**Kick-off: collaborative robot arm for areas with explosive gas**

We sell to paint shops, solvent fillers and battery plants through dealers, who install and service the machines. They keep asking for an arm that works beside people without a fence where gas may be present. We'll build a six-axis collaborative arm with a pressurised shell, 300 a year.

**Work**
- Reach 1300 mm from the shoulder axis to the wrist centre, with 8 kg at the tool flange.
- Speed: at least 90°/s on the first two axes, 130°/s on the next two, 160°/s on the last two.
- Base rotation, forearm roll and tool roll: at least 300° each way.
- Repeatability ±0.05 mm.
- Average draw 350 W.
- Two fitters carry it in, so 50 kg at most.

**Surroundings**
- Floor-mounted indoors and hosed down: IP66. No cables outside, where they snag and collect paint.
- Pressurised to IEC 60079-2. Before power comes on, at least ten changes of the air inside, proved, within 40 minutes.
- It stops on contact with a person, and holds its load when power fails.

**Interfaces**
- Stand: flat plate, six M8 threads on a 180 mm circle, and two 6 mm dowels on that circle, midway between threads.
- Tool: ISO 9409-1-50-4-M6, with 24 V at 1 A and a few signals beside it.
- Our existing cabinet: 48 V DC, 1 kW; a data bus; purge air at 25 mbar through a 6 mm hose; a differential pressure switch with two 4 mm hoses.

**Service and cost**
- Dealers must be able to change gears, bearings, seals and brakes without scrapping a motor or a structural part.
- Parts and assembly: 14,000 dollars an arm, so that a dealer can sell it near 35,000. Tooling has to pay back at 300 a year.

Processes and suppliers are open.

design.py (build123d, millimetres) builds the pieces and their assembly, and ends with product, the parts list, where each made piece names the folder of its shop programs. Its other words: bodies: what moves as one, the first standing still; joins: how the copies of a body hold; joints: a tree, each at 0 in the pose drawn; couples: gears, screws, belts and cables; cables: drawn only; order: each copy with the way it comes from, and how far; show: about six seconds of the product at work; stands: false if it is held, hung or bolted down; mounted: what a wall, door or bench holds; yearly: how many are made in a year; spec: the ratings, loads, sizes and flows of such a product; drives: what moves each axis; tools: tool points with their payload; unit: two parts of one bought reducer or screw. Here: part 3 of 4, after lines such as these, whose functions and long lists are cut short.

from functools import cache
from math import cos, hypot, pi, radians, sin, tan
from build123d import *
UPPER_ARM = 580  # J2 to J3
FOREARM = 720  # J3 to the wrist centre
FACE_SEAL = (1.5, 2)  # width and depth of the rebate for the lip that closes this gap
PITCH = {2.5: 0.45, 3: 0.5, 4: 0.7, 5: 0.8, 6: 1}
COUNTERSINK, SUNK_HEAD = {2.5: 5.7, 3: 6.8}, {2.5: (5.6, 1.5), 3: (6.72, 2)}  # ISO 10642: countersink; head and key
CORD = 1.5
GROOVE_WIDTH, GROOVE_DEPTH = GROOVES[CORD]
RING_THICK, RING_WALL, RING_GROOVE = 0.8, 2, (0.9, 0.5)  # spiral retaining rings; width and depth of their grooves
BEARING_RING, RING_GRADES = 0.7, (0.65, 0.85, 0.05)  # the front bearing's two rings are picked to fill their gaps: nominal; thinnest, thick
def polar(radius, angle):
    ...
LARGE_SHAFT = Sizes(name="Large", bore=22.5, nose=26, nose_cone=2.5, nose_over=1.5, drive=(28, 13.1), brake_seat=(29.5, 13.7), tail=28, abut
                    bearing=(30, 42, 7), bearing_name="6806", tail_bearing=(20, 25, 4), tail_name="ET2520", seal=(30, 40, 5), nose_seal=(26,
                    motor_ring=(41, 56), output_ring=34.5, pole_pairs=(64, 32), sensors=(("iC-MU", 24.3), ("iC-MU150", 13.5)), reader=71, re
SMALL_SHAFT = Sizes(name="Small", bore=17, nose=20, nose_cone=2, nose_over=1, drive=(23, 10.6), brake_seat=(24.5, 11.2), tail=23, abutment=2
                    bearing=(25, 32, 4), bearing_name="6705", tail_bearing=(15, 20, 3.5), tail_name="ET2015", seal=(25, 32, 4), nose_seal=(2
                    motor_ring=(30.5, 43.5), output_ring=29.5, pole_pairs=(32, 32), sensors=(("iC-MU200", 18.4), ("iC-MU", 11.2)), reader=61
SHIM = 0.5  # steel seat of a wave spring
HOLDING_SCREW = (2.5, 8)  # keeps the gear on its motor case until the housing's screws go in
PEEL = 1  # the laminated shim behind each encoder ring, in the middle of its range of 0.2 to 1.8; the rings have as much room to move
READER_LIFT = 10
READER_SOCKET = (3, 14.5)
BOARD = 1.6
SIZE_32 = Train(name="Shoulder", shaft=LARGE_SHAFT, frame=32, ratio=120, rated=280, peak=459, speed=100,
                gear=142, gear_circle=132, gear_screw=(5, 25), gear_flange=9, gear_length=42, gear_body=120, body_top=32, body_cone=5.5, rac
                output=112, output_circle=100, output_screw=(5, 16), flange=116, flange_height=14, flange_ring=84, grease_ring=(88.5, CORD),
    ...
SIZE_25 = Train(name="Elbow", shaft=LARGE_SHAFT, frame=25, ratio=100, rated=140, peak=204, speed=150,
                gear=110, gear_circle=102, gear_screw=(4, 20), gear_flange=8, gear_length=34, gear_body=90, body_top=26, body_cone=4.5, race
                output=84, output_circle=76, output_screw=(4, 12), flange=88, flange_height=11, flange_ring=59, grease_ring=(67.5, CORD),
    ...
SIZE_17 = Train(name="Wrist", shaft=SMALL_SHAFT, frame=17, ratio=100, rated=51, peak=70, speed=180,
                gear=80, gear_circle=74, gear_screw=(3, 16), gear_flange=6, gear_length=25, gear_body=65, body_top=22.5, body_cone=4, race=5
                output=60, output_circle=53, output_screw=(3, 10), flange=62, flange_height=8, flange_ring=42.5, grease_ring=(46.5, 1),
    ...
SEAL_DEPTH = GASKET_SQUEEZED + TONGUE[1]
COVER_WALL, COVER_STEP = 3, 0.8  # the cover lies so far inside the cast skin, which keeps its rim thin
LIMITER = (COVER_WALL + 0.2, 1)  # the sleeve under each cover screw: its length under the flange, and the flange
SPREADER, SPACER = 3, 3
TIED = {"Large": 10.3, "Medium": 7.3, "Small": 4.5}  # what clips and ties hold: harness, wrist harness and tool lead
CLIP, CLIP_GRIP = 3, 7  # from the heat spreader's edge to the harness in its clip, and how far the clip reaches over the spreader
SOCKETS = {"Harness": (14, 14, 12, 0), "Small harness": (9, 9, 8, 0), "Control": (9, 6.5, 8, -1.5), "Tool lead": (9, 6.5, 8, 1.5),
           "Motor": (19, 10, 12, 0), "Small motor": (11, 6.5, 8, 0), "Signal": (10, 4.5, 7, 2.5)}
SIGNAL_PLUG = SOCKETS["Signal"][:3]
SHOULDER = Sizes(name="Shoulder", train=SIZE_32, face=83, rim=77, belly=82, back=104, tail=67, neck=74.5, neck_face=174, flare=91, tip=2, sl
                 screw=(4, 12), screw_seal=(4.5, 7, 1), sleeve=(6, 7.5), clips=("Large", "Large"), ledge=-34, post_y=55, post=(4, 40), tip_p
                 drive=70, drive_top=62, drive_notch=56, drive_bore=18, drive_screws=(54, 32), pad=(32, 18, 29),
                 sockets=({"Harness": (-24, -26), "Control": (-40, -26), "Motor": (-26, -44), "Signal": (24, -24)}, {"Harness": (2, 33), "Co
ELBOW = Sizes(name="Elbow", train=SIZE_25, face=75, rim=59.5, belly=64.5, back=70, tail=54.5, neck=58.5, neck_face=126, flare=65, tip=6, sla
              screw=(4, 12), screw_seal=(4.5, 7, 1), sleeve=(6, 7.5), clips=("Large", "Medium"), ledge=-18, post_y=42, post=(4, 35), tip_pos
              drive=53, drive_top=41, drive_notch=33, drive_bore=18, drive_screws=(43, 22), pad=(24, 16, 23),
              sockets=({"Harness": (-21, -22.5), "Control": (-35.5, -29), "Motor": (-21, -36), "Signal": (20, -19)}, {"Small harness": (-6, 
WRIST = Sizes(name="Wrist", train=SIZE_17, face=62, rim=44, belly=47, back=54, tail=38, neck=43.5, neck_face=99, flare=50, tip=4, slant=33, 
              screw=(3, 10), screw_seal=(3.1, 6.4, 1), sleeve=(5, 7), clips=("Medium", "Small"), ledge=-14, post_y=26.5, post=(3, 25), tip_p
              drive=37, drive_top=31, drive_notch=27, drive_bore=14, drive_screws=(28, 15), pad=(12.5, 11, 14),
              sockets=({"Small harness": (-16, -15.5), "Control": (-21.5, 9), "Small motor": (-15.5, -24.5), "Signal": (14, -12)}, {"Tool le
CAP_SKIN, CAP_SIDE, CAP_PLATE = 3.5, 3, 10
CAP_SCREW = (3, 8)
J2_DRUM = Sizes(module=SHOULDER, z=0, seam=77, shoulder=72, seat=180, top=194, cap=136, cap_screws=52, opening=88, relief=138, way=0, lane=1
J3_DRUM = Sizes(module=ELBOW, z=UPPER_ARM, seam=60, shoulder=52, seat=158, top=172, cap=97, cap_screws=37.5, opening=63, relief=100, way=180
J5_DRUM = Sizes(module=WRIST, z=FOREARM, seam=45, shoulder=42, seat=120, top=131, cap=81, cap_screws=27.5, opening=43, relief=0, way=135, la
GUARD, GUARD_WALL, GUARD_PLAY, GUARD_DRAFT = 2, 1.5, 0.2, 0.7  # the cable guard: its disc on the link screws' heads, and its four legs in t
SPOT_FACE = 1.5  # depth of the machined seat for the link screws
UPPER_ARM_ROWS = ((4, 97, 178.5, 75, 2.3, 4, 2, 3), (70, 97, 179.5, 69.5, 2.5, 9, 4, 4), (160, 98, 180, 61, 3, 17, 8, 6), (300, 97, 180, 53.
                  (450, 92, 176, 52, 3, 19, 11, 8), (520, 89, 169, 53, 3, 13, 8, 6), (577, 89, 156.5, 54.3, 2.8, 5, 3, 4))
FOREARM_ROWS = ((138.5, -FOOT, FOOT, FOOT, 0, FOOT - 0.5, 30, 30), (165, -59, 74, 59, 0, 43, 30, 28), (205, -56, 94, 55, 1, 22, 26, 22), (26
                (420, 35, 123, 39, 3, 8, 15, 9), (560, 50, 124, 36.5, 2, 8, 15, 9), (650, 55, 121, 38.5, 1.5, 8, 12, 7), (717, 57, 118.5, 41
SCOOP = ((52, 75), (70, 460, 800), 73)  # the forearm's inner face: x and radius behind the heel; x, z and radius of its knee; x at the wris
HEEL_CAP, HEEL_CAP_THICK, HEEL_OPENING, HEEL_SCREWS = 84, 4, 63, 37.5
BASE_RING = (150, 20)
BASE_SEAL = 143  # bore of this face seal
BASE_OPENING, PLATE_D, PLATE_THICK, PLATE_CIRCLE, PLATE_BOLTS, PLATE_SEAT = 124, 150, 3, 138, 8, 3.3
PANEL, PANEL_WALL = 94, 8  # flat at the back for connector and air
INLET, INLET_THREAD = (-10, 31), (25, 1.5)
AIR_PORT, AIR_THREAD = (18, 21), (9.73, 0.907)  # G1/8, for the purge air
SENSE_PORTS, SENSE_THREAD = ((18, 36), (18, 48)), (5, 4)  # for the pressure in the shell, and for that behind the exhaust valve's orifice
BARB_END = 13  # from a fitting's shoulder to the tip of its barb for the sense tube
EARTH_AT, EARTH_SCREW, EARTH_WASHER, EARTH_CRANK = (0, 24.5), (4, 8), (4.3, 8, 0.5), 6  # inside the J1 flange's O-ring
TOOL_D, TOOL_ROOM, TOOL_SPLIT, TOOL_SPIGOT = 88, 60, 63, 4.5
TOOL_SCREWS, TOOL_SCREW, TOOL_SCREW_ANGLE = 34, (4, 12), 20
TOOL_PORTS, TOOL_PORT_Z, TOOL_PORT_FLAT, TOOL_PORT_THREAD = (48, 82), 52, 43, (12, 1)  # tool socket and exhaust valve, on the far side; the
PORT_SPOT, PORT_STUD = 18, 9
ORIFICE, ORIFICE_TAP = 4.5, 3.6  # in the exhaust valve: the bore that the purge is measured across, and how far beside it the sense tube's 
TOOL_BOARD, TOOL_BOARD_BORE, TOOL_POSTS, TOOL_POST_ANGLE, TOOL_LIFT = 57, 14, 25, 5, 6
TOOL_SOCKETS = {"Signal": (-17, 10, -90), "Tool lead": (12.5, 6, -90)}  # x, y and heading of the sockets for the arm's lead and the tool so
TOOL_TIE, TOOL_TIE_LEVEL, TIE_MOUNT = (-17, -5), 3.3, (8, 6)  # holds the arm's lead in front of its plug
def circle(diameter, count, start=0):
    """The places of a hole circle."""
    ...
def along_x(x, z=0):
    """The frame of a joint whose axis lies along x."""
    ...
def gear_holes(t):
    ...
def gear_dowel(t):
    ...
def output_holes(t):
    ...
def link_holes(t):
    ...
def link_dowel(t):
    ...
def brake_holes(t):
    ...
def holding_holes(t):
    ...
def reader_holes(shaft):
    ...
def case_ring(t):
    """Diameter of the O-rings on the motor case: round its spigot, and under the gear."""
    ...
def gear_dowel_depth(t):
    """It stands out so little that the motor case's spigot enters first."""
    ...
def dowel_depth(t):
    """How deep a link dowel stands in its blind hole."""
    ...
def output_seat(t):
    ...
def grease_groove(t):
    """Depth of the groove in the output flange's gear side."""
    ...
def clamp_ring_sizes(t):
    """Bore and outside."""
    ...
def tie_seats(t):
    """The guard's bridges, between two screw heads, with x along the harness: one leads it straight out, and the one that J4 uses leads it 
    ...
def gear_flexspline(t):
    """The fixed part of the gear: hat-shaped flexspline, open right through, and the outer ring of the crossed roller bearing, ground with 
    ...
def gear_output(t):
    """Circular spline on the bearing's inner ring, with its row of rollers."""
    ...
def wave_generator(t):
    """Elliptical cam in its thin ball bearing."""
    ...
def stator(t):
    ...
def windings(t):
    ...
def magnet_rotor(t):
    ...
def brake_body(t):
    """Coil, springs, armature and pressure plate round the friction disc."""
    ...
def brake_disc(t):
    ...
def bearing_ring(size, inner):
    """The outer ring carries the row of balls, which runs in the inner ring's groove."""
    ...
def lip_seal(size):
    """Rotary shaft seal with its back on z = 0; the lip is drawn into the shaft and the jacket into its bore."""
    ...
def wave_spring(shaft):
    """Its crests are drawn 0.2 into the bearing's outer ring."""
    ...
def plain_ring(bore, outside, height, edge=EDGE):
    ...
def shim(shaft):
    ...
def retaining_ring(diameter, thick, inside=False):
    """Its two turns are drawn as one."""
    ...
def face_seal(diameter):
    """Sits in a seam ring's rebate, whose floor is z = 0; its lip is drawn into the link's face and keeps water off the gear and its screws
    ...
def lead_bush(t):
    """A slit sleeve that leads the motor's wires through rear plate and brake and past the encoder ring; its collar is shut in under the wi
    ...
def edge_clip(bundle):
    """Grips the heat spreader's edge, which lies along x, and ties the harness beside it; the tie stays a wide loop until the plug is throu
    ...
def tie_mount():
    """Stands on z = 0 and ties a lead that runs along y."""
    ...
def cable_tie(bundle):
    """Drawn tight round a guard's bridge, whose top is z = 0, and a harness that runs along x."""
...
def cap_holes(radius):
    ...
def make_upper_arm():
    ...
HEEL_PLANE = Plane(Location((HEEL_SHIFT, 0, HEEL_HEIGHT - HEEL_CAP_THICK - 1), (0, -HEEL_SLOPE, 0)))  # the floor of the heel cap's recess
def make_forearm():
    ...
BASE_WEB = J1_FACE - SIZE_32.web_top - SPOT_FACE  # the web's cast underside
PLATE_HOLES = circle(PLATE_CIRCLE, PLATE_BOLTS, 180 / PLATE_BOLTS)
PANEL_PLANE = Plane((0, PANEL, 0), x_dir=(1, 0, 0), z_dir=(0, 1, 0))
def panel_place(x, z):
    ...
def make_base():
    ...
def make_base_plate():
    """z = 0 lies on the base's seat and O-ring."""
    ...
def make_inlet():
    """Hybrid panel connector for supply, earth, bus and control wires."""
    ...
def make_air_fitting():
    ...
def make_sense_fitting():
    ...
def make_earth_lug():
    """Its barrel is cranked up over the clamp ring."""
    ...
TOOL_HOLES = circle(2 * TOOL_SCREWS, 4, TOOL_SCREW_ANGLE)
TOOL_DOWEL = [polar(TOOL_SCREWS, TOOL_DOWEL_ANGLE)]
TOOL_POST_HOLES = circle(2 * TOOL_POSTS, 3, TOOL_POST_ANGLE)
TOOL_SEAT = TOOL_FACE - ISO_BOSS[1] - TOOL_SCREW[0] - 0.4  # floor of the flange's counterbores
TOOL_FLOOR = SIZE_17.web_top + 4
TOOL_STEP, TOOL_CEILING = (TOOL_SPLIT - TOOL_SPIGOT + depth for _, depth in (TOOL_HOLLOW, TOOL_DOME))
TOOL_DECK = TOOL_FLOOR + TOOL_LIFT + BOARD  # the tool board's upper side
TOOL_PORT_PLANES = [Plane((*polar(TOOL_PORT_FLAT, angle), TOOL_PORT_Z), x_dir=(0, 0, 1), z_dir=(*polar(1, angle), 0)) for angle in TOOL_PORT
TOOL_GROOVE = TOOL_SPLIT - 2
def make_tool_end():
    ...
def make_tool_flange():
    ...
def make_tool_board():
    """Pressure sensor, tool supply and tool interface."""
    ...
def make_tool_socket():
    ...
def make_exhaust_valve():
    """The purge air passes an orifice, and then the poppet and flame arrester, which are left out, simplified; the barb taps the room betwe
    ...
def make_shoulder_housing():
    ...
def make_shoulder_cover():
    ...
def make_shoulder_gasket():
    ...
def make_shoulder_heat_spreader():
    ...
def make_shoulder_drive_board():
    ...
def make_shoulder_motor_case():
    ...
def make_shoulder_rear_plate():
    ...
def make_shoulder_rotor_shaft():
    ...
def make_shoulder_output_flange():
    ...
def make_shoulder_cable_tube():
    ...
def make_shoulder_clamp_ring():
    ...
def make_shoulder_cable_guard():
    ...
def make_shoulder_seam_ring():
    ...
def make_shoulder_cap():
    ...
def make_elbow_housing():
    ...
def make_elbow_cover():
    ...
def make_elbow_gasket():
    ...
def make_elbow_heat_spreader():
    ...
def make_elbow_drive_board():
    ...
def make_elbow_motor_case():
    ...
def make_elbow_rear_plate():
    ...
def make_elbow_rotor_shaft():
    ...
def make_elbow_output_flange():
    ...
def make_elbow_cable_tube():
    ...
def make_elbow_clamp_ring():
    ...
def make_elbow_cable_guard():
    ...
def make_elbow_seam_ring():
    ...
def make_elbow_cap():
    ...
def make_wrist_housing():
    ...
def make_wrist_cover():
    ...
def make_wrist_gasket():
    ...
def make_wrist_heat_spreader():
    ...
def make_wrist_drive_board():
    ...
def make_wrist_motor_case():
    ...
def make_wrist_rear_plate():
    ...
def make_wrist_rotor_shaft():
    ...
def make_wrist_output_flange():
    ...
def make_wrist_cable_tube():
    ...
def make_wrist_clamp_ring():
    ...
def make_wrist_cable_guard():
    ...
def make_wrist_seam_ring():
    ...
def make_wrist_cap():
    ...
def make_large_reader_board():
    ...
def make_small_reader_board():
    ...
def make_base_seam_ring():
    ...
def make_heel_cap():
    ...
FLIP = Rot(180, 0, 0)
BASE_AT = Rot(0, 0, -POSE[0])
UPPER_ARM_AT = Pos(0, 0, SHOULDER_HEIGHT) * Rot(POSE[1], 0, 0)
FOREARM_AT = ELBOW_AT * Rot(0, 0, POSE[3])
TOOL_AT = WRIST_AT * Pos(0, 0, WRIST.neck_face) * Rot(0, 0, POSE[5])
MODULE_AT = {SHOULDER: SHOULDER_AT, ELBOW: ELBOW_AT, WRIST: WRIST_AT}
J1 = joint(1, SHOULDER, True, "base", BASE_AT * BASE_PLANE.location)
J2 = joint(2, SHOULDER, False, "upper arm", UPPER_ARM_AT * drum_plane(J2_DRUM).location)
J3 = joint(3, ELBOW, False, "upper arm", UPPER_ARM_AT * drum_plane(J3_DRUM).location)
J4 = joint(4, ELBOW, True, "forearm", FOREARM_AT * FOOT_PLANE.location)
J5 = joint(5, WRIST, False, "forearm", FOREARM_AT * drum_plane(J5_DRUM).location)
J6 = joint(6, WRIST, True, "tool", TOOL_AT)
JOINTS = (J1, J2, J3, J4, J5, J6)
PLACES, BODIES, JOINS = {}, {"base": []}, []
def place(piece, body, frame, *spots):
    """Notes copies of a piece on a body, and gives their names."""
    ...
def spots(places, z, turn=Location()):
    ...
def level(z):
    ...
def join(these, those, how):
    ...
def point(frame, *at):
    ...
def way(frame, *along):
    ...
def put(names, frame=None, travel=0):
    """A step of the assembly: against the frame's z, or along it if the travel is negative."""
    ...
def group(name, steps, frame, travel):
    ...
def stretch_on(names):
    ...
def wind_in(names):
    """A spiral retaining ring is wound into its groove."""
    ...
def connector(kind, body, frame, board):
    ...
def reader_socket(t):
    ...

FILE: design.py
def drive_train(j):
    """Places one drive train, and gives the steps that build it on the bench and screw it into its housing.
    
    The front bearing gets the thickest retaining rings that go in, so that the gear's thrust can't push the motor's encoder ring onto its sensor.
    Each encoder ring is tried on, its track is gauged from the standoffs' tips, and its shim is peeled to suit. The output screws are class 12.9, drawn to 9, 6 and 3.2 kN:
    at a friction of 0.1 they carry 540, 270 and 100 N m."""
    t, s, at, out = j.train, j.train.shaft, j.at, j.out
    fixed = lambda piece, *where: place(piece, j.housing, at, *where)
    spun = lambda piece, *where: place(piece, j.rotor, at, *where)
    driven = lambda piece, *where: place(piece, j.link, out, *where)
    width, length, size = s.bearing[2], t.link_face - t.track + 10, BASE_RING if j is J1 else j.module.ring

    case, stack, coils = fixed(f"{t.name} motor case"), fixed(f"{t.name} stator"), fixed(f"{t.name} windings")
    seal = fixed(f"{s.name} shaft seal", level(t.hub_top - s.seal[2]))
    outer = fixed(f"{s.name} bearing outer ring", level(t.bearing_end), level(t.plate_top - width))
    inner = spun(f"{s.name} bearing inner ring", level(t.bearing_end), level(t.plate_top - width))
    bore_clip = fixed(f"{s.name} bore retaining ring", level(t.bearing_end - BEARING_RING))
    shaft_clip, cam_clip = spun(f"{s.name} shaft retaining ring", level(t.bearing_top)), spun(f"{s.name} cam retaining ring", level(t.cam_hub))
    shaft, rotor, cam, disc = spun(f"{t.name} rotor shaft"), spun(f"{t.name} magnet rotor"), spun(f"{t.name} wave generator"), spun(f"{t.name} brake disc")
    fast_ring, fast_shim = spun(f"{s.name} motor encoder ring", level(t.track)), spun(f"{s.name} motor ring shim", level(t.brake_end - PEEL))
    tail = spun(f"{s.name} tail bearing outer ring", level(t.tail_bearing)) + driven(f"{s.name} tail bearing inner ring", level(t.tail_bearing))
    plate, spring, brake = fixed(f"{t.name} rear plate"), fixed(f"{s.name} wave spring", level(t.plate_end + SHIM)), fixed(f"{t.name} brake")
    seat, gear_ring = fixed(f"{s.name} shim", level(t.plate_end)), fixed(f"{t.name} case O-ring", level(t.case_flange - GROOVE_DEPTH / 2))
    liner = fixed(f"{t.name} lead bush", Pos(-t.lead_radius, 0))
    brake_screws = fixed(f"{t.name} brake screw", *spots(brake_holes(t), t.plate_end - t.brake_flange, FLIP))
    flexspline, spline = fixed(f"{t.name} gear flexspline"), driven(f"{t.name} gear output")
    holding_screws = fixed("Gear holding screw", *spots(holding_holes(t), (COUNTERSINK[HOLDING_SCREW[0]] - SUNK_HEAD[HOLDING_SCREW[0]][0]) / 2, FLIP))
    flange, tube = driven(f"{t.name} output flange"), driven(f"{t.name} cable tube")
    grease_ring = driven(f"{t.name} grease O-ring", level(t.gear_face + grease_groove(t) / 2))
    nose_seal = driven(f"{s.name} nose seal", level(t.nose) * FLIP)
    pin = driven(f"{t.name} link dowel", *spots(link_dowel(t), t.link_face - dowel_depth(t)))
    flange_screws = driven(f"{t.name} output screw", *spots(output_holes(t), output_seat(t)))
    slow_ring, slow_shim = driven(f"{s.name} output encoder ring", level(t.track)), driven(f"{s.name} output ring shim", level(t.tail_bearing - PEEL))
    posts = fixed("Reader standoff", *spots(reader_holes(s), t.brake_end, FLIP))
    reader = fixed(f"{s.name} reader board", level(t.reader - BOARD))
    plugged = connector("Signal", j.housing, at * reader_socket(t), reader)
    reader_screws = fixed("Board screw", *spots(reader_holes(s), t.reader - BOARD, FLIP))
    spigot_ring = fixed(f"{t.name} case O-ring", level(-t.case_spigot / 2))
    clock = fixed(f"{t.name} gear dowel", *spots(gear_dowel(t), -gear_dowel_depth(t)))
    gear_screws = fixed(f"{t.name} gear screw", *spots(gear_holes(t), t.gear_seat))
    ring, lip = fixed("Base seam ring" if j is J1 else f"{t.name} seam ring"), fixed("Base face seal" if j is J1 else f"{t.name} face seal", level(size[1] - FACE_SEAL[1]))

    for these, those in ((stack, case), (rotor, shaft), (ring, case)):
        join(these, those, "glue")
    for these, those in ((seal, case), (inner, shaft), (cam, shaft), (tube, flange), (liner, plate), (nose_seal, flange), (pin, flange), (lip, ring), (clock, [f"{j.module.name} housing-1"])):
        join(these, those, "press")
    j.motor, j.mesh = stack + rotor, cam + (flexspline if j.number % 2 else spline)

    steps = [put(case), put(outer[:1] + inner[:1], at, -60), wind_in(bore_clip), put(stack + coils, at, -50),
             *group(f"{j.name} rotor", [put(shaft), put(rotor, at, -80)], at, -length), wind_in(shaft_clip), put(seal, at, 50), put(outer[1:] + inner[1:], at, -40),
             *group(f"{j.name} rear plate", [put(plate), put(liner, at, 40), put(seat, at, 15), put(spring, at, 15)], at, -40), put(brake + disc, at, -30), put(brake_screws, at, -30),
             put(posts, at, -12), put(fast_shim, at, -12), put(fast_ring, at, -12),
             put(cam, at, 30), wind_in(cam_clip), put(gear_ring, at, 50), put(flexspline + spline, at, 60), put(holding_screws, at, -70),  # the greased gear is turned onto its wave generator
             *group(f"{j.name} output", [put(flange), put(nose_seal, at, -8), put(grease_ring, at, -8), put(tube, at, length), put(pin, at, 15)], at, length), put(flange_screws, at, 20),
             put(tail, at, -20), put(slow_shim, at, -15), put(slow_ring, at, -12), *group(f"{j.name} reader", [put(reader), put(plugged, at, -10)], at, -10), put(reader_screws, at, -10), stretch_on(spigot_ring)]
    return [put(clock, at, 15), *group(f"{j.name} drive train", steps, at, 100), put(gear_screws, at, 30), put(ring, at, 70), put(lip, at, 70)]


def board_plane(m):
    return drive_plane(m, SPREADER + SPACER)


def socket_angle(spot):
    """The power pins face the bridges."""
    return 180 * (spot[1] > 0)


def module(m, *joints):
    """Places a double-joint module, and gives the steps that build it and those that close it."""
    at, body = MODULE_AT[m], m.name.lower()
    ledge, deck, seam = at * drive_plane(m).location, at * board_plane(m).location, at * seam_plane(m).location
    steps = [put(place(f"{m.name} housing", body, at))]
    for j in joints:
        steps += drive_train(j)
    spreader, board = place(f"{m.name} heat spreader", body, ledge), place(f"{m.name} drive board", body, deck)
    pads = place(f"{m.name} gap pad", body, ledge, *spots([(m.pad[2], 0), (-m.pad[2], 0)], SPREADER))
    join(pads, spreader, "glue")
    spacers = place("Board spacer", body, ledge, *spots(drive_holes(m), SPREADER))
    screws = place("Drive screw", body, deck, *spots(drive_holes(m), BOARD))
    plugged = [put(connector(kind, body, deck * Pos(*spot, BOARD) * Rot(0, 0, socket_angle(spot)), board), deck, 10) for side in m.sockets for kind, spot in side.items()]
    size = m.train.shaft.name
    posts = place(f"{m.name} cover standoff", body, ledge, *spots(post_places(m), SPREADER))
    if m.tip_post:
        posts += place("Long cover standoff", body, ledge, *spots(tip_places(m), m.ledge - tip_seat(m)))
    clips = [place(f"{name} edge clip", body, ledge, spot) for name, spot in zip(m.clips, (Pos(0, clip_edge(m)) * Rot(0, 0, 180), Pos(0, m.drive_notch)))]
    join(clips[0] + clips[1], spreader, "clamp")
    drive = [put(spreader), {"put": clips[0], "path": [way(ledge, 0, -CLIP_GRIP - 0.3, 0), way(ledge, 0, 0, 10)]}, put(clips[1], ledge * Rot(-90, 0, 0), 20), put(pads, deck, 10), put(spacers, deck, 10),
             *group(f"{body} board", [put(board), *plugged], deck, 10), put(screws, deck, 15)]
    steps += [*group(f"{body} drive", drive, seam, 90), put(posts, deck, 90)]
    sheet, lid = place(f"{m.name} gasket", body, seam, level(-SEAL_DEPTH)), place(f"{m.name} cover", body, at)
    join(sheet, [f"{m.name} housing-1"], "glue")
    sleeves, lid_seals, lid_screws = (place(f"{size} {name}", body, ledge, *spots(post_places(m) + tip_places(m), SPREADER + m.post[1] + lift))
                                      for name, lift in (("cover sleeve", 0), ("bonded seal", sum(LIMITER)), ("cover screw", sum(LIMITER) + m.screw_seal[2])))
    join(sleeves, lid, "glue")  # with epoxy, which also seals them
    return steps, [put(sheet, seam, 90), *group(f"{body} cover", [put(lid), put(sleeves, deck, 40)], seam, 90), put(lid_seals, deck, 40), put(lid_screws, deck, 40)]


def coupling(j, link):
    """Seal, O-ring, and clamp ring with its screws between a joint and its link; each comes as the steps that put it in.
    The screws are class 12.9, drawn to 12, 9 and 5 kN: at a friction of 0.15 the joints carry 780, 390 and 100 N m, and the rings press on the webs with 100 MPa at most."""
    t = j.train
    seal = place(f"{t.name} seam seal", j.link, j.out, level(t.seal_at + t.seal[2]) * FLIP)
    join(seal, link, "press")
    ring = place(f"{t.name} flange O-ring", j.link, j.out, level(t.link_face - GROOVE_DEPTH / 2))
    clamp = place(f"{t.name} clamp ring", j.link, j.out, level(t.web_top))
    screws = place(f"{t.name} link screw", j.link, j.out, *spots(link_holes(t), t.web_top + t.clamp_ring))
    return put(seal, j.out, -25), put(ring, j.out, 10), [put(clamp, j.out, 70), put(screws, j.out, 70)]


def guarded(j, angle, size, seat=0):
    """Places a joint's cable guard, turned so that the harness passes its tie at this angle, and gives the steps that put both in."""
    t, frame = j.train, j.out * Rot(0, 0, angle)
    guard, tie = place(f"{t.name} cable guard", j.link, frame), place(f"{size} cable tie", j.link, frame, tie_seats(t)[seat])
    join(guard, [f"{j.link.capitalize()}-1"], "snap")
    join(tie, guard, "tie")
    return [put(guard, j.out, 70), {"put": tie, "in_place": "tied"}]


def capped(name, body, frame, screws, thick):
    return [put(place(f"{name} cap O-ring", body, frame, level(-GROOVE_DEPTH / 2)), frame, 30), put(place(f"{name} cap", body, frame), frame, 30),
            put(place("Countersunk screw", body, frame, *spots(cap_holes(screws), thick)), frame, 20)]


def tool_socket(kind):
    """It lies on the tool board, latch up."""
    x, y, heading = TOOL_SOCKETS[kind]
    return Plane((x, y, TOOL_DECK + SOCKETS[kind][1] / 2), x_dir=(*polar(1, heading + 90), 0), z_dir=(*polar(1, heading), 0)).location


EARTH_SPOT = Pos(*EARTH_AT, BASE_WEB + SPOT_FACE) * FLIP


def whole_arm():
    """Places the arm from the base out, and gives the order of assembly."""
    base, upper, fore, tool = place("Base", "base", BASE_AT), place("Upper arm", "upper arm", UPPER_ARM_AT), place("Forearm", "forearm", FOREARM_AT), place("Tool end", "tool", TOOL_AT)
    modules = [module(SHOULDER, J2, J1), module(ELBOW, J3, J4), module(WRIST, J5, J6)]
    seals, rings, screws = zip(*(coupling(j, link) for j, link in zip(JOINTS, (base, upper, upper, fore, fore, tool))))
    panel = BASE_AT * PANEL_PLANE.location
    steps = [put(base), seals[0], put(place("Arm connector", "base", BASE_AT, panel_place(*INLET)), panel, 30),
             put(place("Air fitting", "base", BASE_AT, panel_place(*AIR_PORT)), panel, 20),
             put(place("Sense fitting", "base", BASE_AT, *[panel_place(*port) for port in SENSE_PORTS]), panel, 20),
             *group("shoulder module", modules[0][0] + [rings[0], rings[1]], J1.out, -70), *screws[0],
             put(place("Earth lug", "base", BASE_AT, EARTH_SPOT), J1.out, 70), put(place("Earth washer", "base", BASE_AT, EARTH_SPOT * level(1)), J1.out, 70),
             put(place("Earth screw", "base", BASE_AT, EARTH_SPOT * level(1 + EARTH_WASHER[2])), J1.out, 70),
             *group("upper arm", [put(upper), seals[1], seals[2]], J2.out, 70), *screws[1], *guarded(J2, J2_DRUM.way, "Large"),
             *group("elbow module", modules[1][0] + [rings[2], rings[3]], J3.out, -60), *screws[2], *guarded(J3, J3_DRUM.way, "Large"),
             *group("forearm", [put(fore), seals[3], seals[4]], J4.out, 60), *screws[3], *guarded(J4, 90, "Medium", 1),
             *group("wrist module", modules[2][0] + [rings[4], rings[5]], J5.out, -50), *screws[4], *guarded(J5, J5_DRUM.way, "Medium"),
             *group("tool end", [put(tool), seals[5]], J6.out, 50), *screws[5]]

    board = place("Tool board", "tool", TOOL_AT, level(TOOL_DECK - BOARD))
    plugged = [put(connector(kind, "tool", TOOL_AT * tool_socket(kind), board), TOOL_AT, 10) for kind in TOOL_SOCKETS]
    tie = place("Tie mount", "tool", TOOL_AT, Pos(*TOOL_TIE, TOOL_DECK))
    join(tie, board, "glue")
    steps += [put(place("Tool standoff", "tool", TOOL_AT, *spots(TOOL_POST_HOLES, TOOL_FLOOR)), TOOL_AT, 30), *group("tool board", [put(board), *plugged, put(tie, TOOL_AT, 10)], TOOL_AT, 20),
              put(place("Board screw", "tool", TOOL_AT, *spots(TOOL_POST_HOLES, TOOL_DECK)), TOOL_AT, 20)]
    for piece, port in zip(("Tool socket", "Exhaust valve"), TOOL_PORT_PLANES):  # the socket's lead goes in plug first, turns with it, and is plugged in afterwards
        steps.append(put(place(piece, "tool", TOOL_AT, port.location), TOOL_AT * port.location, 15))
    lid = [put(place("Tool flange", "tool", TOOL_AT)), stretch_on(place("Tool O-ring", "tool", TOOL_AT, level(TOOL_GROOVE)))]
    pin = place("Wrist link dowel", "tool", TOOL_AT, *spots(TOOL_DOWEL, TOOL_SPLIT - dowel_depth(SIZE_17)))
    join(pin, tool, "press")
    steps += [put(pin, TOOL_AT, 15), *group("tool flange", lid, TOOL_AT, 15), put(place("Tool flange screw", "tool", TOOL_AT, *spots(TOOL_HOLES, TOOL_SEAT)), TOOL_AT, 25)]

    for d, body, frame in ((J2_DRUM, "upper arm", UPPER_ARM_AT), (J3_DRUM, "upper arm", UPPER_ARM_AT), (J5_DRUM, "forearm", FOREARM_AT)):
        steps += capped(d.module.name, body, frame * along_x(d.top - CAP_SKIN, d.z).location, d.cap_screws, CAP_SKIN)
    steps += capped("Heel", "forearm", FOREARM_AT * HEEL_PLANE.location, HEEL_SCREWS, HEEL_CAP_THICK)
    for _, closing in modules:
        steps += closing
    under = BASE_AT * level(PLATE_SEAT) * FLIP
    return steps + [put(place("Base O-ring", "base", under, level(-GROOVE_DEPTH / 2)), under, 10), put(place("Base plate", "base", under), under, 10),
                    put(place("Countersunk screw", "base", under, *spots(PLATE_HOLES, PLATE_THICK)), under, 15)]


ORDER = whole_arm()


# ================================================================ cables
# Cores of a loom: (diameter, finish). All are loose, extra-fine stranded FEP wires, so that they wind round each other in a joint's bore; in the links a braided sleeve keeps them off the cast walls.
# The harness is 48 V, 0 V, the bus pair, the four control wires and earth; a motor's loom is three phases and the four wires of brake and thermistor. Thin wires are drawn as one core
# Each harness is made and tested with its plugs on, laid in its link, and fed through the cable tubes at mid-travel of the joints, one plug after the other:
#   through a 17 bore the round plug (13.8 over its latch), and beside its three wires the control plug (9.4); through a 13 bore the control or tool lead plug, and then the small round one (8.8).
# The sense tube, polyurethane 2 x 1.2, is drawn in last, and lies in the middle of each harness from the base to the exhaust valve.
HARNESS = ((3.8, "red rubber"), (3.8, "black rubber"), (3.4, "green rubber"), (3.4, "blue rubber"), (3.8, "orange rubber"))  # 4 mm2, control wires 0.5 mm2
WRIST_HARNESS = ((2.2, "red rubber"), (2.2, "black rubber"), (2.2, "green rubber"), (2.6, "blue rubber"), (2.6, "orange rubber"))  # 1 mm2, control wires 0.25 mm2
POWER_CORES = 3  # the first three go to the round plug, the others to the control plug
TOOL_LEAD = ((1.2, "red rubber"), (1.2, "black rubber"), (1.2, "blue rubber"), (1.2, "white rubber"))  # 0.25 mm2: 48 V, 0 V and the bus
ENCODER_LEAD = ((2.2, "grey rubber"),)
SOCKET_LEAD = tuple((1.2, f"{colour} rubber") for colour in ("brown", "blue", "white", "black", "grey", "red"))
SENSE_TUBE = (2, "clear")
# J1, J4 and J6 turn once each way: a loose turn round the axis, in the base, under the heel cap and over the tool board, takes up the winding
BASE_LOOP = ((-10, 48, 31), (-48, 20, 26), (-38, -42, 22), (20, -50, 20), (52, -5, 20), (28, 28, 20), (0, 0, 20))
HEEL_LOOP = ((0, 0), (12, 20), (-8, 26), (-25, 4), (-15, -22.5), (30, -22.5))
TOOL_LOOP = ((0, 0), (0, 16), (15, 10), (15, -10), (-2, -17))
SERVICE_LOOP = ((*polar(30.5, TOOL_PORTS[0]), TOOL_PORT_Z), (*polar(21, TOOL_PORTS[0]), 57), (22.6, 3, 57.2), (22.6, -9, 56), (12.5, -9, TOOL_DECK + SOCKETS["Tool lead"][1] / 2))  # the tool socket's lead, 50 long
SLACK = 14  # sway of the harness in a link
J5_TURN = 31  # how far from the wrist's axis the harness turns toward its guard
SENSE_BRIDGE = 38  # height of the sense tube over a drive board, where the cover leaves so much


def motor_loom(t):
    return tuple((t.lead, f"{colour} rubber") for colour in ("brown", "black", "grey", "white"))


def lay(cores, middle=0):
    """Diameter of the circle that the cores of a loom lie on, round a tube if it has one."""
    thick = max(d for d, _ in cores)
    return 1.01 * max(thick / sin(pi / len(cores)), middle and thick + middle) if len(cores) > 1 else 0


def bend_radius(cores, middle=0):
    return max(3 * max(d for d, _ in cores) + lay(cores, middle) / 2, 3 * middle)


def stations(corners, radius, across=None):
    """Body, point, heading and a direction across it, along straight runs between corners (body, point), with a round bend at each."""
    heading = (corners[1][1] - corners[0][1]).normalized()
    across = across or Plane(origin=(0, 0, 0), z_dir=heading).x_dir
    marks = [(*corners[0], heading, across)]
    for (body, at), (_, after) in zip(corners[1:], corners[2:]):
        onward = (after - at).normalized()
        angle, axis = heading.get_angle(onward), Axis((0, 0, 0), heading.cross(onward))
        start = at - heading * (radius * tan(radians(angle / 2)))
        inward = axis.direction.cross(heading) * radius
        for part in (0, angle / 2, angle):
            spot = start + inward - inward.rotate(axis, part)
            if (spot - marks[-1][1]).length > 2:
                marks.append((body, spot, heading.rotate(axis, part), across.rotate(axis, part)))
        heading, across = onward, across.rotate(axis, angle)
    if (corners[-1][1] - marks[-1][1]).length < 2:
        marks.pop()
    return [*marks, (*corners[-1], heading, across)]


def backward(marks):
    return [(body, at, -ahead, across) for body, at, ahead, across in reversed(marks)]


def cable(core, marks, u=0, v=0):
    return {"d": core[0], "finish": core[1], "through": [[body, list(at + across * u + ahead.cross(across) * v), list(ahead)] for body, at, ahead, across in marks]}


def loom(cores, corners):
    """Cables side by side."""
    marks = stations(corners, bend_radius(cores))
    return [cable(core, marks, *offset) for core, offset in zip(cores, circle(lay(cores), len(cores), 45))]


def fan(start, ends, radius, middles):
    """The ways from a trunk's end to one plug, or to two. The loom lies so that the control cores face their own plug, and each group of cores ends in its plug's middle."""
    if len(ends) == 1:
        return [stations([start, *ends[0]], radius)]
    across = stations([*ends[0][::-1], start], radius, (ends[1][-2][1] - ends[0][-2][1]).normalized())[-1][3]
    ways = []
    for end, middle in zip(ends, middles):
        aside = stations([start, *end], radius, across)[-1][3] * middle
        ways.append(stations([start, *end[:-2], *((body, at - aside) for body, at in end[-2:])], radius, across))
    return ways


def twisted(marks, across):
    """Winds a trunk on its long runs, so that it ends with this direction across it."""
    runs = [0, *((b[1] - a[1]).length * ((b[1] - a[1]).length > 30) for a, b in zip(marks, marks[1:]))]
    angle = marks[-1][3].get_signed_angle(across, marks[-1][2])
    return [(body, at, ahead, side.rotate(Axis((0, 0, 0), ahead), angle * sum(runs[:k + 1]) / sum(runs))) for k, (body, at, ahead, side) in enumerate(marks)]


def harness(cores, first, trunk, last):
    """Gives a harness's cables, and its trunk for the sense tube. first and last list the corners from each end of the trunk to its plugs."""
    radius, offsets = bend_radius(cores, SENSE_TUBE[0]), circle(lay(cores, SENSE_TUBE[0]), len(cores), 540 / len(cores))
    middles = [sum(u for u, _ in part) / len(part) for part in (offsets[:POWER_CORES], offsets[POWER_CORES:])]
    before, after = fan(trunk[0], first, radius, middles), fan(trunk[-1], last, radius, middles)
    marks = twisted(stations(trunk, radius, before[0][0][3]), after[0][0][3])
    ways = [backward(before[k])[:-1] + marks + after[k][1:] for k in (0, -1)]
    return [cable(core, ways[k >= POWER_CORES], *offset) for k, (core, offset) in enumerate(zip(cores, offsets))], marks


def on_deck(m, *at):
    return m.name.lower(), point(MODULE_AT[m] * board_plane(m).location, *at)


def into_drive(j, kind, radius, via, beside=None):
    """The last corners of a loom: past the drive board at `via`, over, and down into its plug; it goes as high as the loom for the plug `beside` it."""
    spot, over = j.module.sockets[j.neck][kind], BOARD + SOCKETS[beside or kind][2] + radius
    corners = [(*via, over), (*spot, over)] if via else [(*spot, over + 1.2 * radius)]
    return [on_deck(j.module, *at) for at in (*corners, (*spot, BOARD + SOCKETS[kind][2]))]


def clip_place(j):
    """Where a joint's harness passes the drive board."""
    return 0, j.module.drive_notch + CLIP + TIED[j.module.clips[1]] / 2 if j.neck else 0


def to_board(j):
    """A trunk's last corners, from inside a joint's tube to the drive board."""
    bend = [(j.housing, point(j.at, 0, 0, clip_place(j)[1] - j.module.neck_face))] if j.neck else []
    return [*bend, on_deck(j.module, *clip_place(j), 0)]


def to_plugs(j, cores):
    kinds = list(j.module.sockets[j.neck])[:-2]
    return [into_drive(j, kind, bend_radius(cores, SENSE_TUBE[0]), clip_place(j), kinds[0]) for kind in kinds]


def tie_level(j, size):
    return j.train.head_top + GUARD + TIED[size] / 2


def over_guard(j, d, size):
    """From a joint's axis through the tie to the guard's rim."""
    return [(j.link, point(j.out, *polar(radius, d.way), tie_level(j, size))) for radius in (0, clamp_ring_sizes(j.train)[1] / 2 + 2)]


def joint_cables(j):
    t, m, cores = j.train, j.module, motor_loom(j.train)
    coil, encoder = (j.housing, point(j.at, -t.lead_radius, 0, t.stack_end - t.winding)), (j.housing, point(j.at * reader_socket(t), 0, 0, SIGNAL_PLUG[2]))
    beside, kind, thick, thin = t.reader - BOARD - SIGNAL_PLUG[1] / 2, list(m.sockets[j.neck])[-2], bend_radius(cores), bend_radius(ENCODER_LEAD)
    if j.neck:
        motor = [coil, (j.housing, point(j.at, -t.lead_radius, 0, t.reader - 3)), *into_drive(j, kind, thick, None)]
        signal = [encoder, *into_drive(j, "Signal", thin, (-READER_SOCKET[1], m.neck_face + beside))]
    else:
        motor = [coil, *into_drive(j, kind, thick, (0, -t.lead_radius))]
        signal = [encoder, (j.housing, point(j.at, -t.lead_radius - 1, READER_SOCKET[1], beside)), *into_drive(j, "Signal", thin, (READER_SOCKET[1], -t.lead_radius - 1))]
    return loom(cores, motor) + loom(ENCODER_LEAD, signal)


def middle(rows, z, sway=0):
    _, inner, outer, *_ = row_at(rows, z)
    return (max(inner, SCOOP[1][0]) + outer) / 2, sway, z


def halfway(first, second):
    return first[0], (first[1] + second[1]) / 2


def over_drive(first, second):
    """The sense tube's corners from one harness of a module to the other, high over the plugs."""
    m = first.module
    high = min(SENSE_BRIDGE, m.back + m.ledge - SPREADER - SPACER - COVER_WALL - 2 * SENSE_TUBE[0])
    return [on_deck(m, *clip_place(j), z) for j, z in ((first, 0), (first, high), (second, high), (second, 0))]


def all_cables():
    base = lambda *at: ("base", point(BASE_AT, *at))
    upper = lambda *at: ("upper arm", point(UPPER_ARM_AT, *at))
    fore = lambda *at: ("forearm", point(FOREARM_AT, *at))
    tool = lambda *at: ("tool", point(TOOL_AT, *at))
    lane = lambda d: d.module.face + d.module.train.web_top + d.lane
    inlet, heel, turn = (INLET[0], PANEL - 14, INLET[1]), ELBOW.neck_face + tie_level(J4, "Medium"), TOOL_CEILING - TIED["Small"] / 2 - 0.5
    plugs = {kind: ("tool", point(TOOL_AT * tool_socket(kind), 0, 0, SOCKETS[kind][2])) for kind in TOOL_SOCKETS}
    low, high = [base(*at) for at in BASE_LOOP], [tool(x, y, turn) for x, y in TOOL_LOOP]
    in_upper_arm = [upper(lane(J2_DRUM), 0, 100), *(upper(*middle(UPPER_ARM_ROWS, z, sway * SLACK)) for z, sway in ((200, 2), (300, -2), (400, 2))), upper(lane(J3_DRUM), 0, UPPER_ARM - 80)]
    side, along = polar(J5_TURN, J5_DRUM.way - 90)
    in_forearm = [*(fore(x, y, heel) for x, y in HEEL_LOOP), fore(62, -10, heel + 12), *(fore(*middle(FOREARM_ROWS, z, sway * SLACK)) for z, sway in ((290, 0), (400, 1), (520, -1))),
                  fore(lane(J5_DRUM), -side / 2, FOREARM - 70), fore(lane(J5_DRUM), -side, FOREARM - along)]
    through_tie = [high[-1], *(tool(TOOL_TIE[0], TOOL_TIE[1] + y, TOOL_DECK + TOOL_TIE_LEVEL) for y in (-7.5, 2.5)), plugs["Signal"]]
    looms, trunks = zip(
        harness(HARNESS, [[low[0], base(*inlet)]], [halfway(*low[:2]), *low[1:], *to_board(J1)], to_plugs(J1, HARNESS)),
        harness(HARNESS, to_plugs(J2, HARNESS), [*to_board(J2), *over_guard(J2, J2_DRUM, "Large"), *in_upper_arm, *over_guard(J3, J3_DRUM, "Large")[::-1], *to_board(J3)], to_plugs(J3, HARNESS)),
        harness(WRIST_HARNESS, to_plugs(J4, WRIST_HARNESS), [*to_board(J4)[::-1], *in_forearm, *over_guard(J5, J5_DRUM, "Medium")[::-1], *to_board(J5)], to_plugs(J5, WRIST_HARNESS)),
        harness(TOOL_LEAD, to_plugs(J6, TOOL_LEAD), [*to_board(J6)[::-1], *high[:-1], halfway(*high[-2:])], [through_tie]))

    x, z = SENSE_PORTS[1]
    tap_level = TOOL_PORT_Z + ORIFICE_TAP
    links = [[base(x, PANEL - BARB_END, z), base(x, PANEL - 30, z), low[0], halfway(*low[:2])], over_drive(J1, J2), over_drive(J3, J4), over_drive(J5, J6),
             [halfway(*high[-2:]), high[-1], tool(-16, -7, turn), tool(-12, 11, turn), *(tool(*polar(radius, TOOL_PORTS[1]), tap_level) for radius in (17, TOOL_PORT_FLAT - BARB_END))]]
    first, *others = (stations(corners, 3.5 * SENSE_TUBE[0]) for corners in links)
    tube = first + [mark for trunk, link in zip(trunks, others) for mark in trunk[1:] + link[1:]]

    lug = (EARTH_SPOT * Pos(0, -14, EARTH_CRANK)).position
    cables = [cable(SENSE_TUBE, tube), *(core for cores in looms for core in cores)]
    cables += loom(SOCKET_LEAD, [tool(*polar(TOOL_PORT_FLAT - PORT_STUD, TOOL_PORTS[0]), TOOL_PORT_Z), *(tool(*at) for at in SERVICE_LOOP), plugs["Tool lead"]])
    cables += loom(((2.4, "green rubber"),), [base(INLET[0] + 7, *inlet[1:]), base(INLET[0] + 7, PANEL - 23, INLET[1]), base(0, PANEL - 23, lug.Z), base(*lug)])
    return cables + [core for j in JOINTS for core in joint_cables(j)]


def copies(piece, shape):
    return [at * shape for at in PLACES[piece]]


if __name__ == "__main__":
    assembly = Compound(children=[
        *copies("Base", make_base()),  # Base
        *copies("Base seam ring", make_base_seam_ring()),  # Base seam ring
        *copies("Base plate", make_base_plate()),  # Base plate
        *copies("Upper arm", make_upper_arm()),  # Upper arm
        *copies("Forearm", make_forearm()),  # Forearm
        *copies("Heel cap", make_heel_cap()),  # Heel cap
        *copies("Tool end", make_tool_end()),  # Tool end
        *copies("Tool flange", make_tool_flange()),  # Tool flange
        *copies("Tool board", make_tool_board()),  # Tool board
        *copies("Large reader board", make_large_reader_board()),  # Large reader board
        *copies("Small reader board", make_small_reader_board()),  # Small reader board
        *copies("Shoulder housing", make_shoulder_housing()),  # Shoulder housing
        *copies("Shoulder cover", make_shoulder_cover()),  # Shoulder cover
        *copies("Shoulder gasket", make_shoulder_gasket()),  # Shoulder gasket
        *copies("Shoulder cap", make_shoulder_cap()),  # Shoulder cap
        *copies("Shoulder seam ring", make_shoulder_seam_ring()),  # Shoulder seam ring
        *copies("Shoulder heat spreader", make_shoulder_heat_spreader()),  # Shoulder heat spreader
        *copies("Shoulder drive board", make_shoulder_drive_board()),  # Shoulder drive board
        *copies("Shoulder motor case", make_shoulder_motor_case()),  # Shoulder motor case
        *copies("Shoulder rear plate", make_shoulder_rear_plate()),  # Shoulder rear plate
        *copies("Shoulder rotor shaft", make_shoulder_rotor_shaft()),  # Shoulder rotor shaft
        *copies("Shoulder output flange", make_shoulder_output_flange()),  # Shoulder output flange
        *copies("Shoulder cable tube", make_shoulder_cable_tube()),  # Shoulder cable tube
        *copies("Shoulder clamp ring", make_shoulder_clamp_ring()),  # Shoulder clamp ring
        *copies("Shoulder cable guard", make_shoulder_cable_guard()),  # Shoulder cable guard

        *copies("Shoulder gear flexspline", gear_flexspline(SIZE_32)),  # Shoulder gear flexspline
        *copies("Shoulder gear output", gear_output(SIZE_32)),  # Shoulder gear output
        *copies("Shoulder wave generator", wave_generator(SIZE_32)),  # Shoulder wave generator
        *copies("Shoulder stator", stator(SIZE_32)),  # Shoulder stator
        *copies("Shoulder windings", windings(SIZE_32)),  # Shoulder windings
        *copies("Shoulder magnet rotor", magnet_rotor(SIZE_32)),  # Shoulder magnet rotor
        *copies("Shoulder brake", brake_body(SIZE_32)),  # Shoulder brake
        *copies("Shoulder brake disc", brake_disc(SIZE_32)),  # Shoulder brake disc
        *copies("Shoulder seam seal", lip_seal(SIZE_32.seal)),  # Shoulder seam seal
        *copies("Shoulder face seal", face_seal(SIZE_32.gear)),  # Shoulder face seal
        *copies("Shoulder case O-ring", o_ring(case_ring(SIZE_32))),  # Shoulder case O-ring
        *copies("Shoulder flange O-ring", o_ring(SIZE_32.flange_ring)),  # Shoulder flange O-ring
        *copies("Shoulder grease O-ring", o_ring(*SIZE_32.grease_ring)),  # Shoulder grease O-ring
        *copies("Shoulder cap O-ring", o_ring(cap_ring(J2_DRUM.opening))),  # Shoulder cap O-ring
        *copies("Shoulder gear screw", cap_screw(*SIZE_32.gear_screw)),  # Shoulder gear screw
        *copies("Shoulder output screw", cap_screw(*SIZE_32.output_screw)),  # Shoulder output screw
        *copies("Shoulder link screw", cap_screw(*SIZE_32.link_screw)),  # Shoulder link screw
        *copies("Shoulder brake screw", cap_screw(*SIZE_32.brake_screw)),  # Shoulder brake screw
        *copies("Shoulder gear dowel", dowel(*SIZE_32.dowel)),  # Shoulder gear dowel
        *copies("Shoulder link dowel", dowel(*SIZE_32.link_dowel)),  # Shoulder link dowel
        *copies("Shoulder gap pad", gap_pad(SHOULDER)),  # Shoulder gap pad
        *copies("Shoulder lead bush", lead_bush(SIZE_32)),  # Shoulder lead bush
        *copies("Shoulder cover standoff", standoff(*SHOULDER.post)),  # Shoulder cover standoff
        *copies("Elbow housing", make_elbow_housing()),  # Elbow housing
        *copies("Elbow cover", make_elbow_cover()),  # Elbow cover
        *copies("Elbow gasket", make_elbow_gasket()),  # Elbow gasket
        *copies("Elbow cap", make_elbow_cap()),  # Elbow cap
        *copies("Elbow seam ring", make_elbow_seam_ring()),  # Elbow seam ring
        *copies("Elbow heat spreader", make_elbow_heat_spreader()),  # Elbow heat spreader
        *copies("Elbow drive board", make_elbow_drive_board()),  # Elbow drive board
        *copies("Elbow motor case", make_elbow_motor_case()),  # Elbow motor case
        *copies("Elbow rear plate", make_elbow_rear_plate()),  # Elbow rear plate
        *copies("Elbow rotor shaft", make_elbow_rotor_shaft()),  # Elbow rotor shaft
        *copies("Elbow output flange", make_elbow_output_flange()),  # Elbow output flange
        *copies("Elbow cable tube", make_elbow_cable_tube()),  # Elbow cable tube
        *copies("Elbow clamp ring", make_elbow_clamp_ring()),  # Elbow clamp ring
        *copies("Elbow cable guard", make_elbow_cable_guard()),  # Elbow cable guard
        *copies("Elbow gear flexspline", gear_flexspline(SIZE_25)),  # Elbow gear flexspline
        *copies("Elbow gear output", gear_output(SIZE_25)),  # Elbow gear output
        *copies("Elbow wave generator", wave_generator(SIZE_25)),  # Elbow wave generator
        *copies("Elbow stator", stator(SIZE_25)),  # Elbow stator
        *copies("Elbow windings", windings(SIZE_25)),  # Elbow windings
        *copies("Elbow magnet rotor", magnet_rotor(SIZE_25)),  # Elbow magnet rotor
        *copies("Elbow brake", brake_body(SIZE_25)),  # Elbow brake
        *copies("Elbow brake disc", brake_disc(SIZE_25)),  # Elbow brake disc
        *copies("Elbow seam seal", lip_seal(SIZE_25.seal)),  # Elbow seam seal
        *copies("Elbow face seal", face_seal(SIZE_25.gear)),  # Elbow face seal
        *copies("Elbow case O-ring", o_ring(case_ring(SIZE_25))),  # Elbow case O-ring
        *copies("Elbow flange O-ring", o_ring(SIZE_25.flange_ring)),  # Elbow flange O-ring
        *copies("Elbow grease O-ring", o_ring(*SIZE_25.grease_ring)),  # Elbow grease O-ring
        *copies("Elbow cap O-ring", o_ring(cap_ring(J3_DRUM.opening))),  # Elbow cap O-ring
        *copies("Elbow gear screw", cap_screw(*SIZE_25.gear_screw)),  # Elbow gear screw
        *copies("Elbow output screw", cap_screw(*SIZE_25.output_screw)),  # Elbow output screw
        *copies("Elbow link screw", cap_screw(*SIZE_25.link_screw)),  # Elbow link screw
        *copies("Elbow brake screw", cap_screw(*SIZE_25.brake_screw)),  # Elbow brake screw
        *copies("Elbow gear dowel", dowel(*SIZE_25.dowel)),  # Elbow gear dowel
        *copies("Elbow link dowel", dowel(*SIZE_25.link_dowel)),  # Elbow link dowel
        *copies("Elbow gap pad", gap_pad(ELBOW)),  # Elbow gap pad
        *copies("Elbow lead bush", lead_bush(SIZE_25)),  # Elbow lead bush
        *copies("Elbow cover standoff", standoff(*ELBOW.post)),  # Elbow cover standoff
        *copies("Wrist housing", make_wrist_housing()),  # Wrist housing
        *copies("Wrist cover", make_wrist_cover()),  # Wrist cover
        *copies("Wrist gasket", make_wrist_gasket()),  # Wrist gasket
        *copies("Wrist cap", make_wrist_cap()),  # Wrist cap
        *copies("Wrist seam ring", make_wrist_seam_ring()),  # Wrist seam ring
        *copies("Wrist heat spreader", make_wrist_heat_spreader()),  # Wrist heat spreader
        *copies("Wrist drive board", make_wrist_drive_board()),  # Wrist drive board
        *copies("Wrist motor case", make_wrist_motor_case()),  # Wrist motor case
        *copies("Wrist rear plate", make_wrist_rear_plate()),  # Wrist rear plate
        *copies("Wrist rotor shaft", make_wrist_rotor_shaft()),  # Wrist rotor shaft
        *copies("Wrist output flange", make_wrist_output_flange()),  # Wrist output flange
        *copies("Wrist cable tube", make_wrist_cable_tube()),  # Wrist cable tube
        *copies("Wrist clamp ring", make_wrist_clamp_ring()),  # Wrist clamp ring
        *copies("Wrist cable guard", make_wrist_cable_guard()),  # Wrist cable guard
        *copies("Wrist gear flexspline", gear_flexspline(SIZE_17)),  # Wrist gear flexspline
        *copies("Wrist gear output", gear_output(SIZE_17)),  # Wrist gear output
        *copies("Wrist wave generator", wave_generator(SIZE_17)),  # Wrist wave generator
        *copies("Wrist stator", stator(SIZE_17)),  # Wrist stator
        *copies("Wrist windings", windings(SIZE_17)),  # Wrist windings
        *copies("Wrist magnet rotor", magnet_rotor(SIZE_17)),  # Wrist magnet rotor
        *copies("Wrist brake", brake_body(SIZE_17)),  # Wrist brake
        *copies("Wrist brake disc", brake_disc(SIZE_17)),  # Wrist brake disc
        *copies("Wrist seam seal", lip_seal(SIZE_17.seal)),  # Wrist seam seal
        *copies("Wrist face seal", face_seal(SIZE_17.gear)),  # Wrist face seal
        *copies("Wrist case O-ring", o_ring(case_ring(SIZE_17))),  # Wrist case O-ring
        *copies("Wrist flange O-ring", o_ring(SIZE_17.flange_ring)),  # Wrist flange O-ring
        *copies("Wrist grease O-ring", o_ring(*SIZE_17.grease_ring)),  # Wrist grease O-ring
        *copies("Wrist cap O-ring", o_ring(cap_ring(J5_DRUM.opening))),  # Wrist cap O-ring
        *copies("Wrist gear screw", cap_screw(*SIZE_17.gear_screw)),  # Wrist gear screw
        *copies("Wrist output screw", cap_screw(*SIZE_17.output_screw)),  # Wrist output screw
        *copies("Wrist link screw", cap_screw(*SIZE_17.link_screw)),  # Wrist link screw
        *copies("Wrist brake screw", cap_screw(*SIZE_17.brake_screw)),  # Wrist brake screw
        *copies("Wrist gear dowel", dowel(*SIZE_17.dowel)),  # Wrist gear dowel
        *copies("Wrist link dowel", dowel(*SIZE_17.link_dowel)),  # Wrist link dowel
        *copies("Wrist gap pad", gap_pad(WRIST)),  # Wrist gap pad
        *copies("Wrist lead bush", lead_bush(SIZE_17)),  # Wrist lead bush
        *copies("Wrist cover standoff", standoff(*WRIST.post)),  # Wrist cover standoff
        *copies("Large bearing outer ring", bearing_ring(LARGE_SHAFT.bearing, False)),  # Large bearing outer ring
        *copies("Large bearing inner ring", bearing_ring(LARGE_SHAFT.bearing, True)),  # Large bearing inner ring
        *copies("Large shaft seal", lip_seal(LARGE_SHAFT.seal)),  # Large shaft seal
        *copies("Large nose seal", lip_seal(LARGE_SHAFT.nose_seal)),  # Large nose seal
        *copies("Large wave spring", wave_spring(LARGE_SHAFT)),  # Large wave spring
        *copies("Large tail bearing outer ring", bearing_ring(LARGE_SHAFT.tail_bearing, False)),  # Large tail bearing outer ring
        *copies("Large tail bearing inner ring", bearing_ring(LARGE_SHAFT.tail_bearing, True)),  # Large tail bearing inner ring
        *copies("Large bore retaining ring", retaining_ring(LARGE_SHAFT.bearing[1], BEARING_RING, True)),  # Large bore retaining ring
        *copies("Large shaft retaining ring", retaining_ring(LARGE_SHAFT.bearing[0], BEARING_RING)),  # Large shaft retaining ring
        *copies("Large cam retaining ring", retaining_ring(LARGE_SHAFT.drive[0], RING_THICK)),  # Large cam retaining ring
        *copies("Large motor encoder ring", motor_ring(SIZE_32)),  # Large motor encoder ring
        *copies("Large output encoder ring", output_ring(SIZE_32)),  # Large output encoder ring
        *copies("Large motor ring shim", plain_ring(*ring_shims(LARGE_SHAFT)["motor"], PEEL, 0)),  # Large motor ring shim
        *copies("Large output ring shim", plain_ring(*ring_shims(LARGE_SHAFT)["output"], PEEL, 0)),  # Large output ring shim
        *copies("Large shim", shim(LARGE_SHAFT)),  # Large shim
        *copies("Large bonded seal", plain_ring(*SHOULDER.screw_seal, 0)),  # Large bonded seal
        *copies("Large cover sleeve", cover_sleeve(SHOULDER)),  # Large cover sleeve
        *copies("Large cover screw", cap_screw(*SHOULDER.screw)),  # Large cover screw
        *copies("Small bearing outer ring", bearing_ring(SMALL_SHAFT.bearing, False)),  # Small bearing outer ring
        *copies("Small bearing inner ring", bearing_ring(SMALL_SHAFT.bearing, True)),  # Small bearing inner ring
        *copies("Small shaft seal", lip_seal(SMALL_SHAFT.seal)),  # Small shaft seal
        *copies("Small nose seal", lip_seal(SMALL_SHAFT.nose_seal)),  # Small nose seal
        *copies("Small wave spring", wave_spring(SMALL_SHAFT)),  # Small wave spring
        *copies("Small tail bearing outer ring", bearing_ring(SMALL_SHAFT.tail_bearing, False)),  # Small tail bearing outer ring
        *copies("Small tail bearing inner ring", bearing_ring(SMALL_SHAFT.tail_bearing, True)),  # Small tail bearing inner ring
        *copies("Small bore retaining ring", retaining_ring(SMALL_SHAFT.bearing[1], BEARING_RING, True)),  # Small bore retaining ring
        *copies("Small shaft retaining ring", retaining_ring(SMALL_SHAFT.bearing[0], BEARING_RING)),  # Small shaft retaining ring
        *copies("Small cam retaining ring", retaining_ring(SMALL_SHAFT.drive[0], RING_THICK)),  # Small cam retaining ring
        *copies("Small motor encoder ring", motor_ring(SIZE_17)),  # Small motor encoder ring
        *copies("Small output encoder ring", output_ring(SIZE_17)),  # Small output encoder ring
        *copies("Small motor ring shim", plain_ring(*ring_shims(SMALL_SHAFT)["motor"], PEEL, 0)),  # Small motor ring shim
        *copies("Small output ring shim", plain_ring(*ring_shims(SMALL_SHAFT)["output"], PEEL, 0)),  # Small output ring shim
        *copies("Small shim", shim(SMALL_SHAFT)),  # Small shim
        *copies("Small bonded seal", plain_ring(*WRIST.screw_seal, 0)),  # Small bonded seal
        *copies("Small cover sleeve", cover_sleeve(WRIST)),  # Small cover sleeve
        *copies("Small cover screw", cap_screw(*WRIST.screw)),  # Small cover screw
        *copies("Long cover standoff", standoff(SHOULDER.post[0], SHOULDER.tip_post)),  # Long cover standoff
        *copies("Large edge clip", edge_clip(TIED["Large"])),  # Large edge clip
        *copies("Medium edge clip", edge_clip(TIED["Medium"])),  # Medium edge clip
        *copies("Small edge clip", edge_clip(TIED["Small"])),  # Small edge clip
        *copies("Tie mount", tie_mount()),  # Tie mount
        *copies("Large cable tie", cable_tie(TIED["Large"])),  # Large cable tie
        *copies("Medium cable tie", cable_tie(TIED["Medium"])),  # Medium cable tie
        *copies("Gear holding screw", countersunk_screw(*HOLDING_SCREW)),  # Gear holding screw
        *copies("Harness socket", socket("Harness")),  # Harness socket
        *copies("Harness plug", plug("Harness")),  # Harness plug
        *copies("Small harness socket", socket("Small harness")),  # Small harness socket
        *copies("Small harness plug", plug("Small harness")),  # Small harness plug
        *copies("Control socket", socket("Control")),  # Control socket
        *copies("Control plug", plug("Control")),  # Control plug
        *copies("Tool lead socket", socket("Tool lead")),  # Tool lead socket
        *copies("Tool lead plug", plug("Tool lead")),  # Tool lead plug
        *copies("Motor socket", socket("Motor")),  # Motor socket
        *copies("Motor plug", plug("Motor")),  # Motor plug
        *copies("Small motor socket", socket("Small motor")),  # Small motor socket
        *copies("Small motor plug", plug("Small motor")),  # Small motor plug
        *copies("Signal socket", socket("Signal")),  # Signal socket
        *copies("Signal plug", plug("Signal")),  # Signal plug
        *copies("Reader standoff", standoff(2.5, READER_LIFT)),  # Reader standoff
        *copies("Tool standoff", standoff(2.5, TOOL_LIFT)),  # Tool standoff
        *copies("Board spacer", plain_ring(2.7, 5, SPACER)),  # Board spacer
        *copies("Board screw", cap_screw(2.5, 6)),  # Board screw
        *copies("Drive screw", cap_screw(2.5, 8)),  # Drive screw
        *copies("Countersunk screw", countersunk_screw(*CAP_SCREW)),  # Countersunk screw
        *copies("Base O-ring", o_ring(cap_ring(BASE_OPENING))),  # Base O-ring
        *copies("Base face seal", face_seal(BASE_SEAL)),  # Base face seal
        *copies("Earth washer", plain_ring(*EARTH_WASHER, 0)),  # Earth washer
        *copies("Heel cap O-ring", o_ring(cap_ring(HEEL_OPENING))),  # Heel cap O-ring
        *copies("Tool O-ring", o_ring(TOOL_ROOM - GROOVE_DEPTH)),  # Tool O-ring
        *copies("Tool flange screw", cap_screw(*TOOL_SCREW)),  # Tool flange screw
        *copies("Tool socket", make_tool_socket()),  # Tool socket
        *copies("Exhaust valve", make_exhaust_valve()),  # Exhaust valve
        *copies("Arm connector", make_inlet()),  # Arm connector
        *copies("Air fitting", make_air_fitting()),  # Air fitting
        *copies("Sense fitting", make_sense_fitting()),  # Sense fitting
        *copies("Earth lug", make_earth_lug()),  # Earth lug
        *copies("Earth screw", cap_screw(*EARTH_SCREW)),  # Earth screw
    ])


# ================================================================ the product
WHITE, BLACK = "#f4f4f2 paint", "#161616 paint"


def made(name, material, finish):
    return {name: {"folder": name.lower().replace(" ", "_"), "material": material, "finish": finish}}


def bought(name, sold_as, material, finish, grams, **more):
    return {name: {"bought": sold_as, "material": material, "finish": finish, "grams": grams, **more}}


def screw(name, thread, length):
    return {name: {"bought": f"ISO4762 M{thread}x{length}"}}


def ring(name, diameter, cord=CORD):
    """The next whole size down, which its groove stretches by less than 1.5 %."""
    return {name: {"bought": f"ORING {int(diameter - cord)}x{cord}", "material": "rubber FKM", "finish": "black rubber"}}


def thread(d, start, end, at=(0, 0), male=False, pitch=None):
    return {"male": male, "d": d, "pitch": pitch or PITCH[d], "from": [*at, start], "to": [*at, end]}


def lip(name, size, rubber, grams):
    """Slim sections, ordered to size."""
    return bought(name, "rotary shaft seal {} x {} x {}, ".format(*size) + rubber, f"rubber {rubber}", "black rubber", grams)


def post(name, d, length):
    flats, stud, depth = STANDOFF[d]
    return bought(name, f"male-female hexagon standoff M{d} x {length} + {stud}, {flats} across flats, brass", "brass", "brass", round(0.0072 * flats ** 2 * length, 1),
                  threads=[thread(d, 0, -stud, male=True), thread(d, length, length - min(depth, length - 1))])
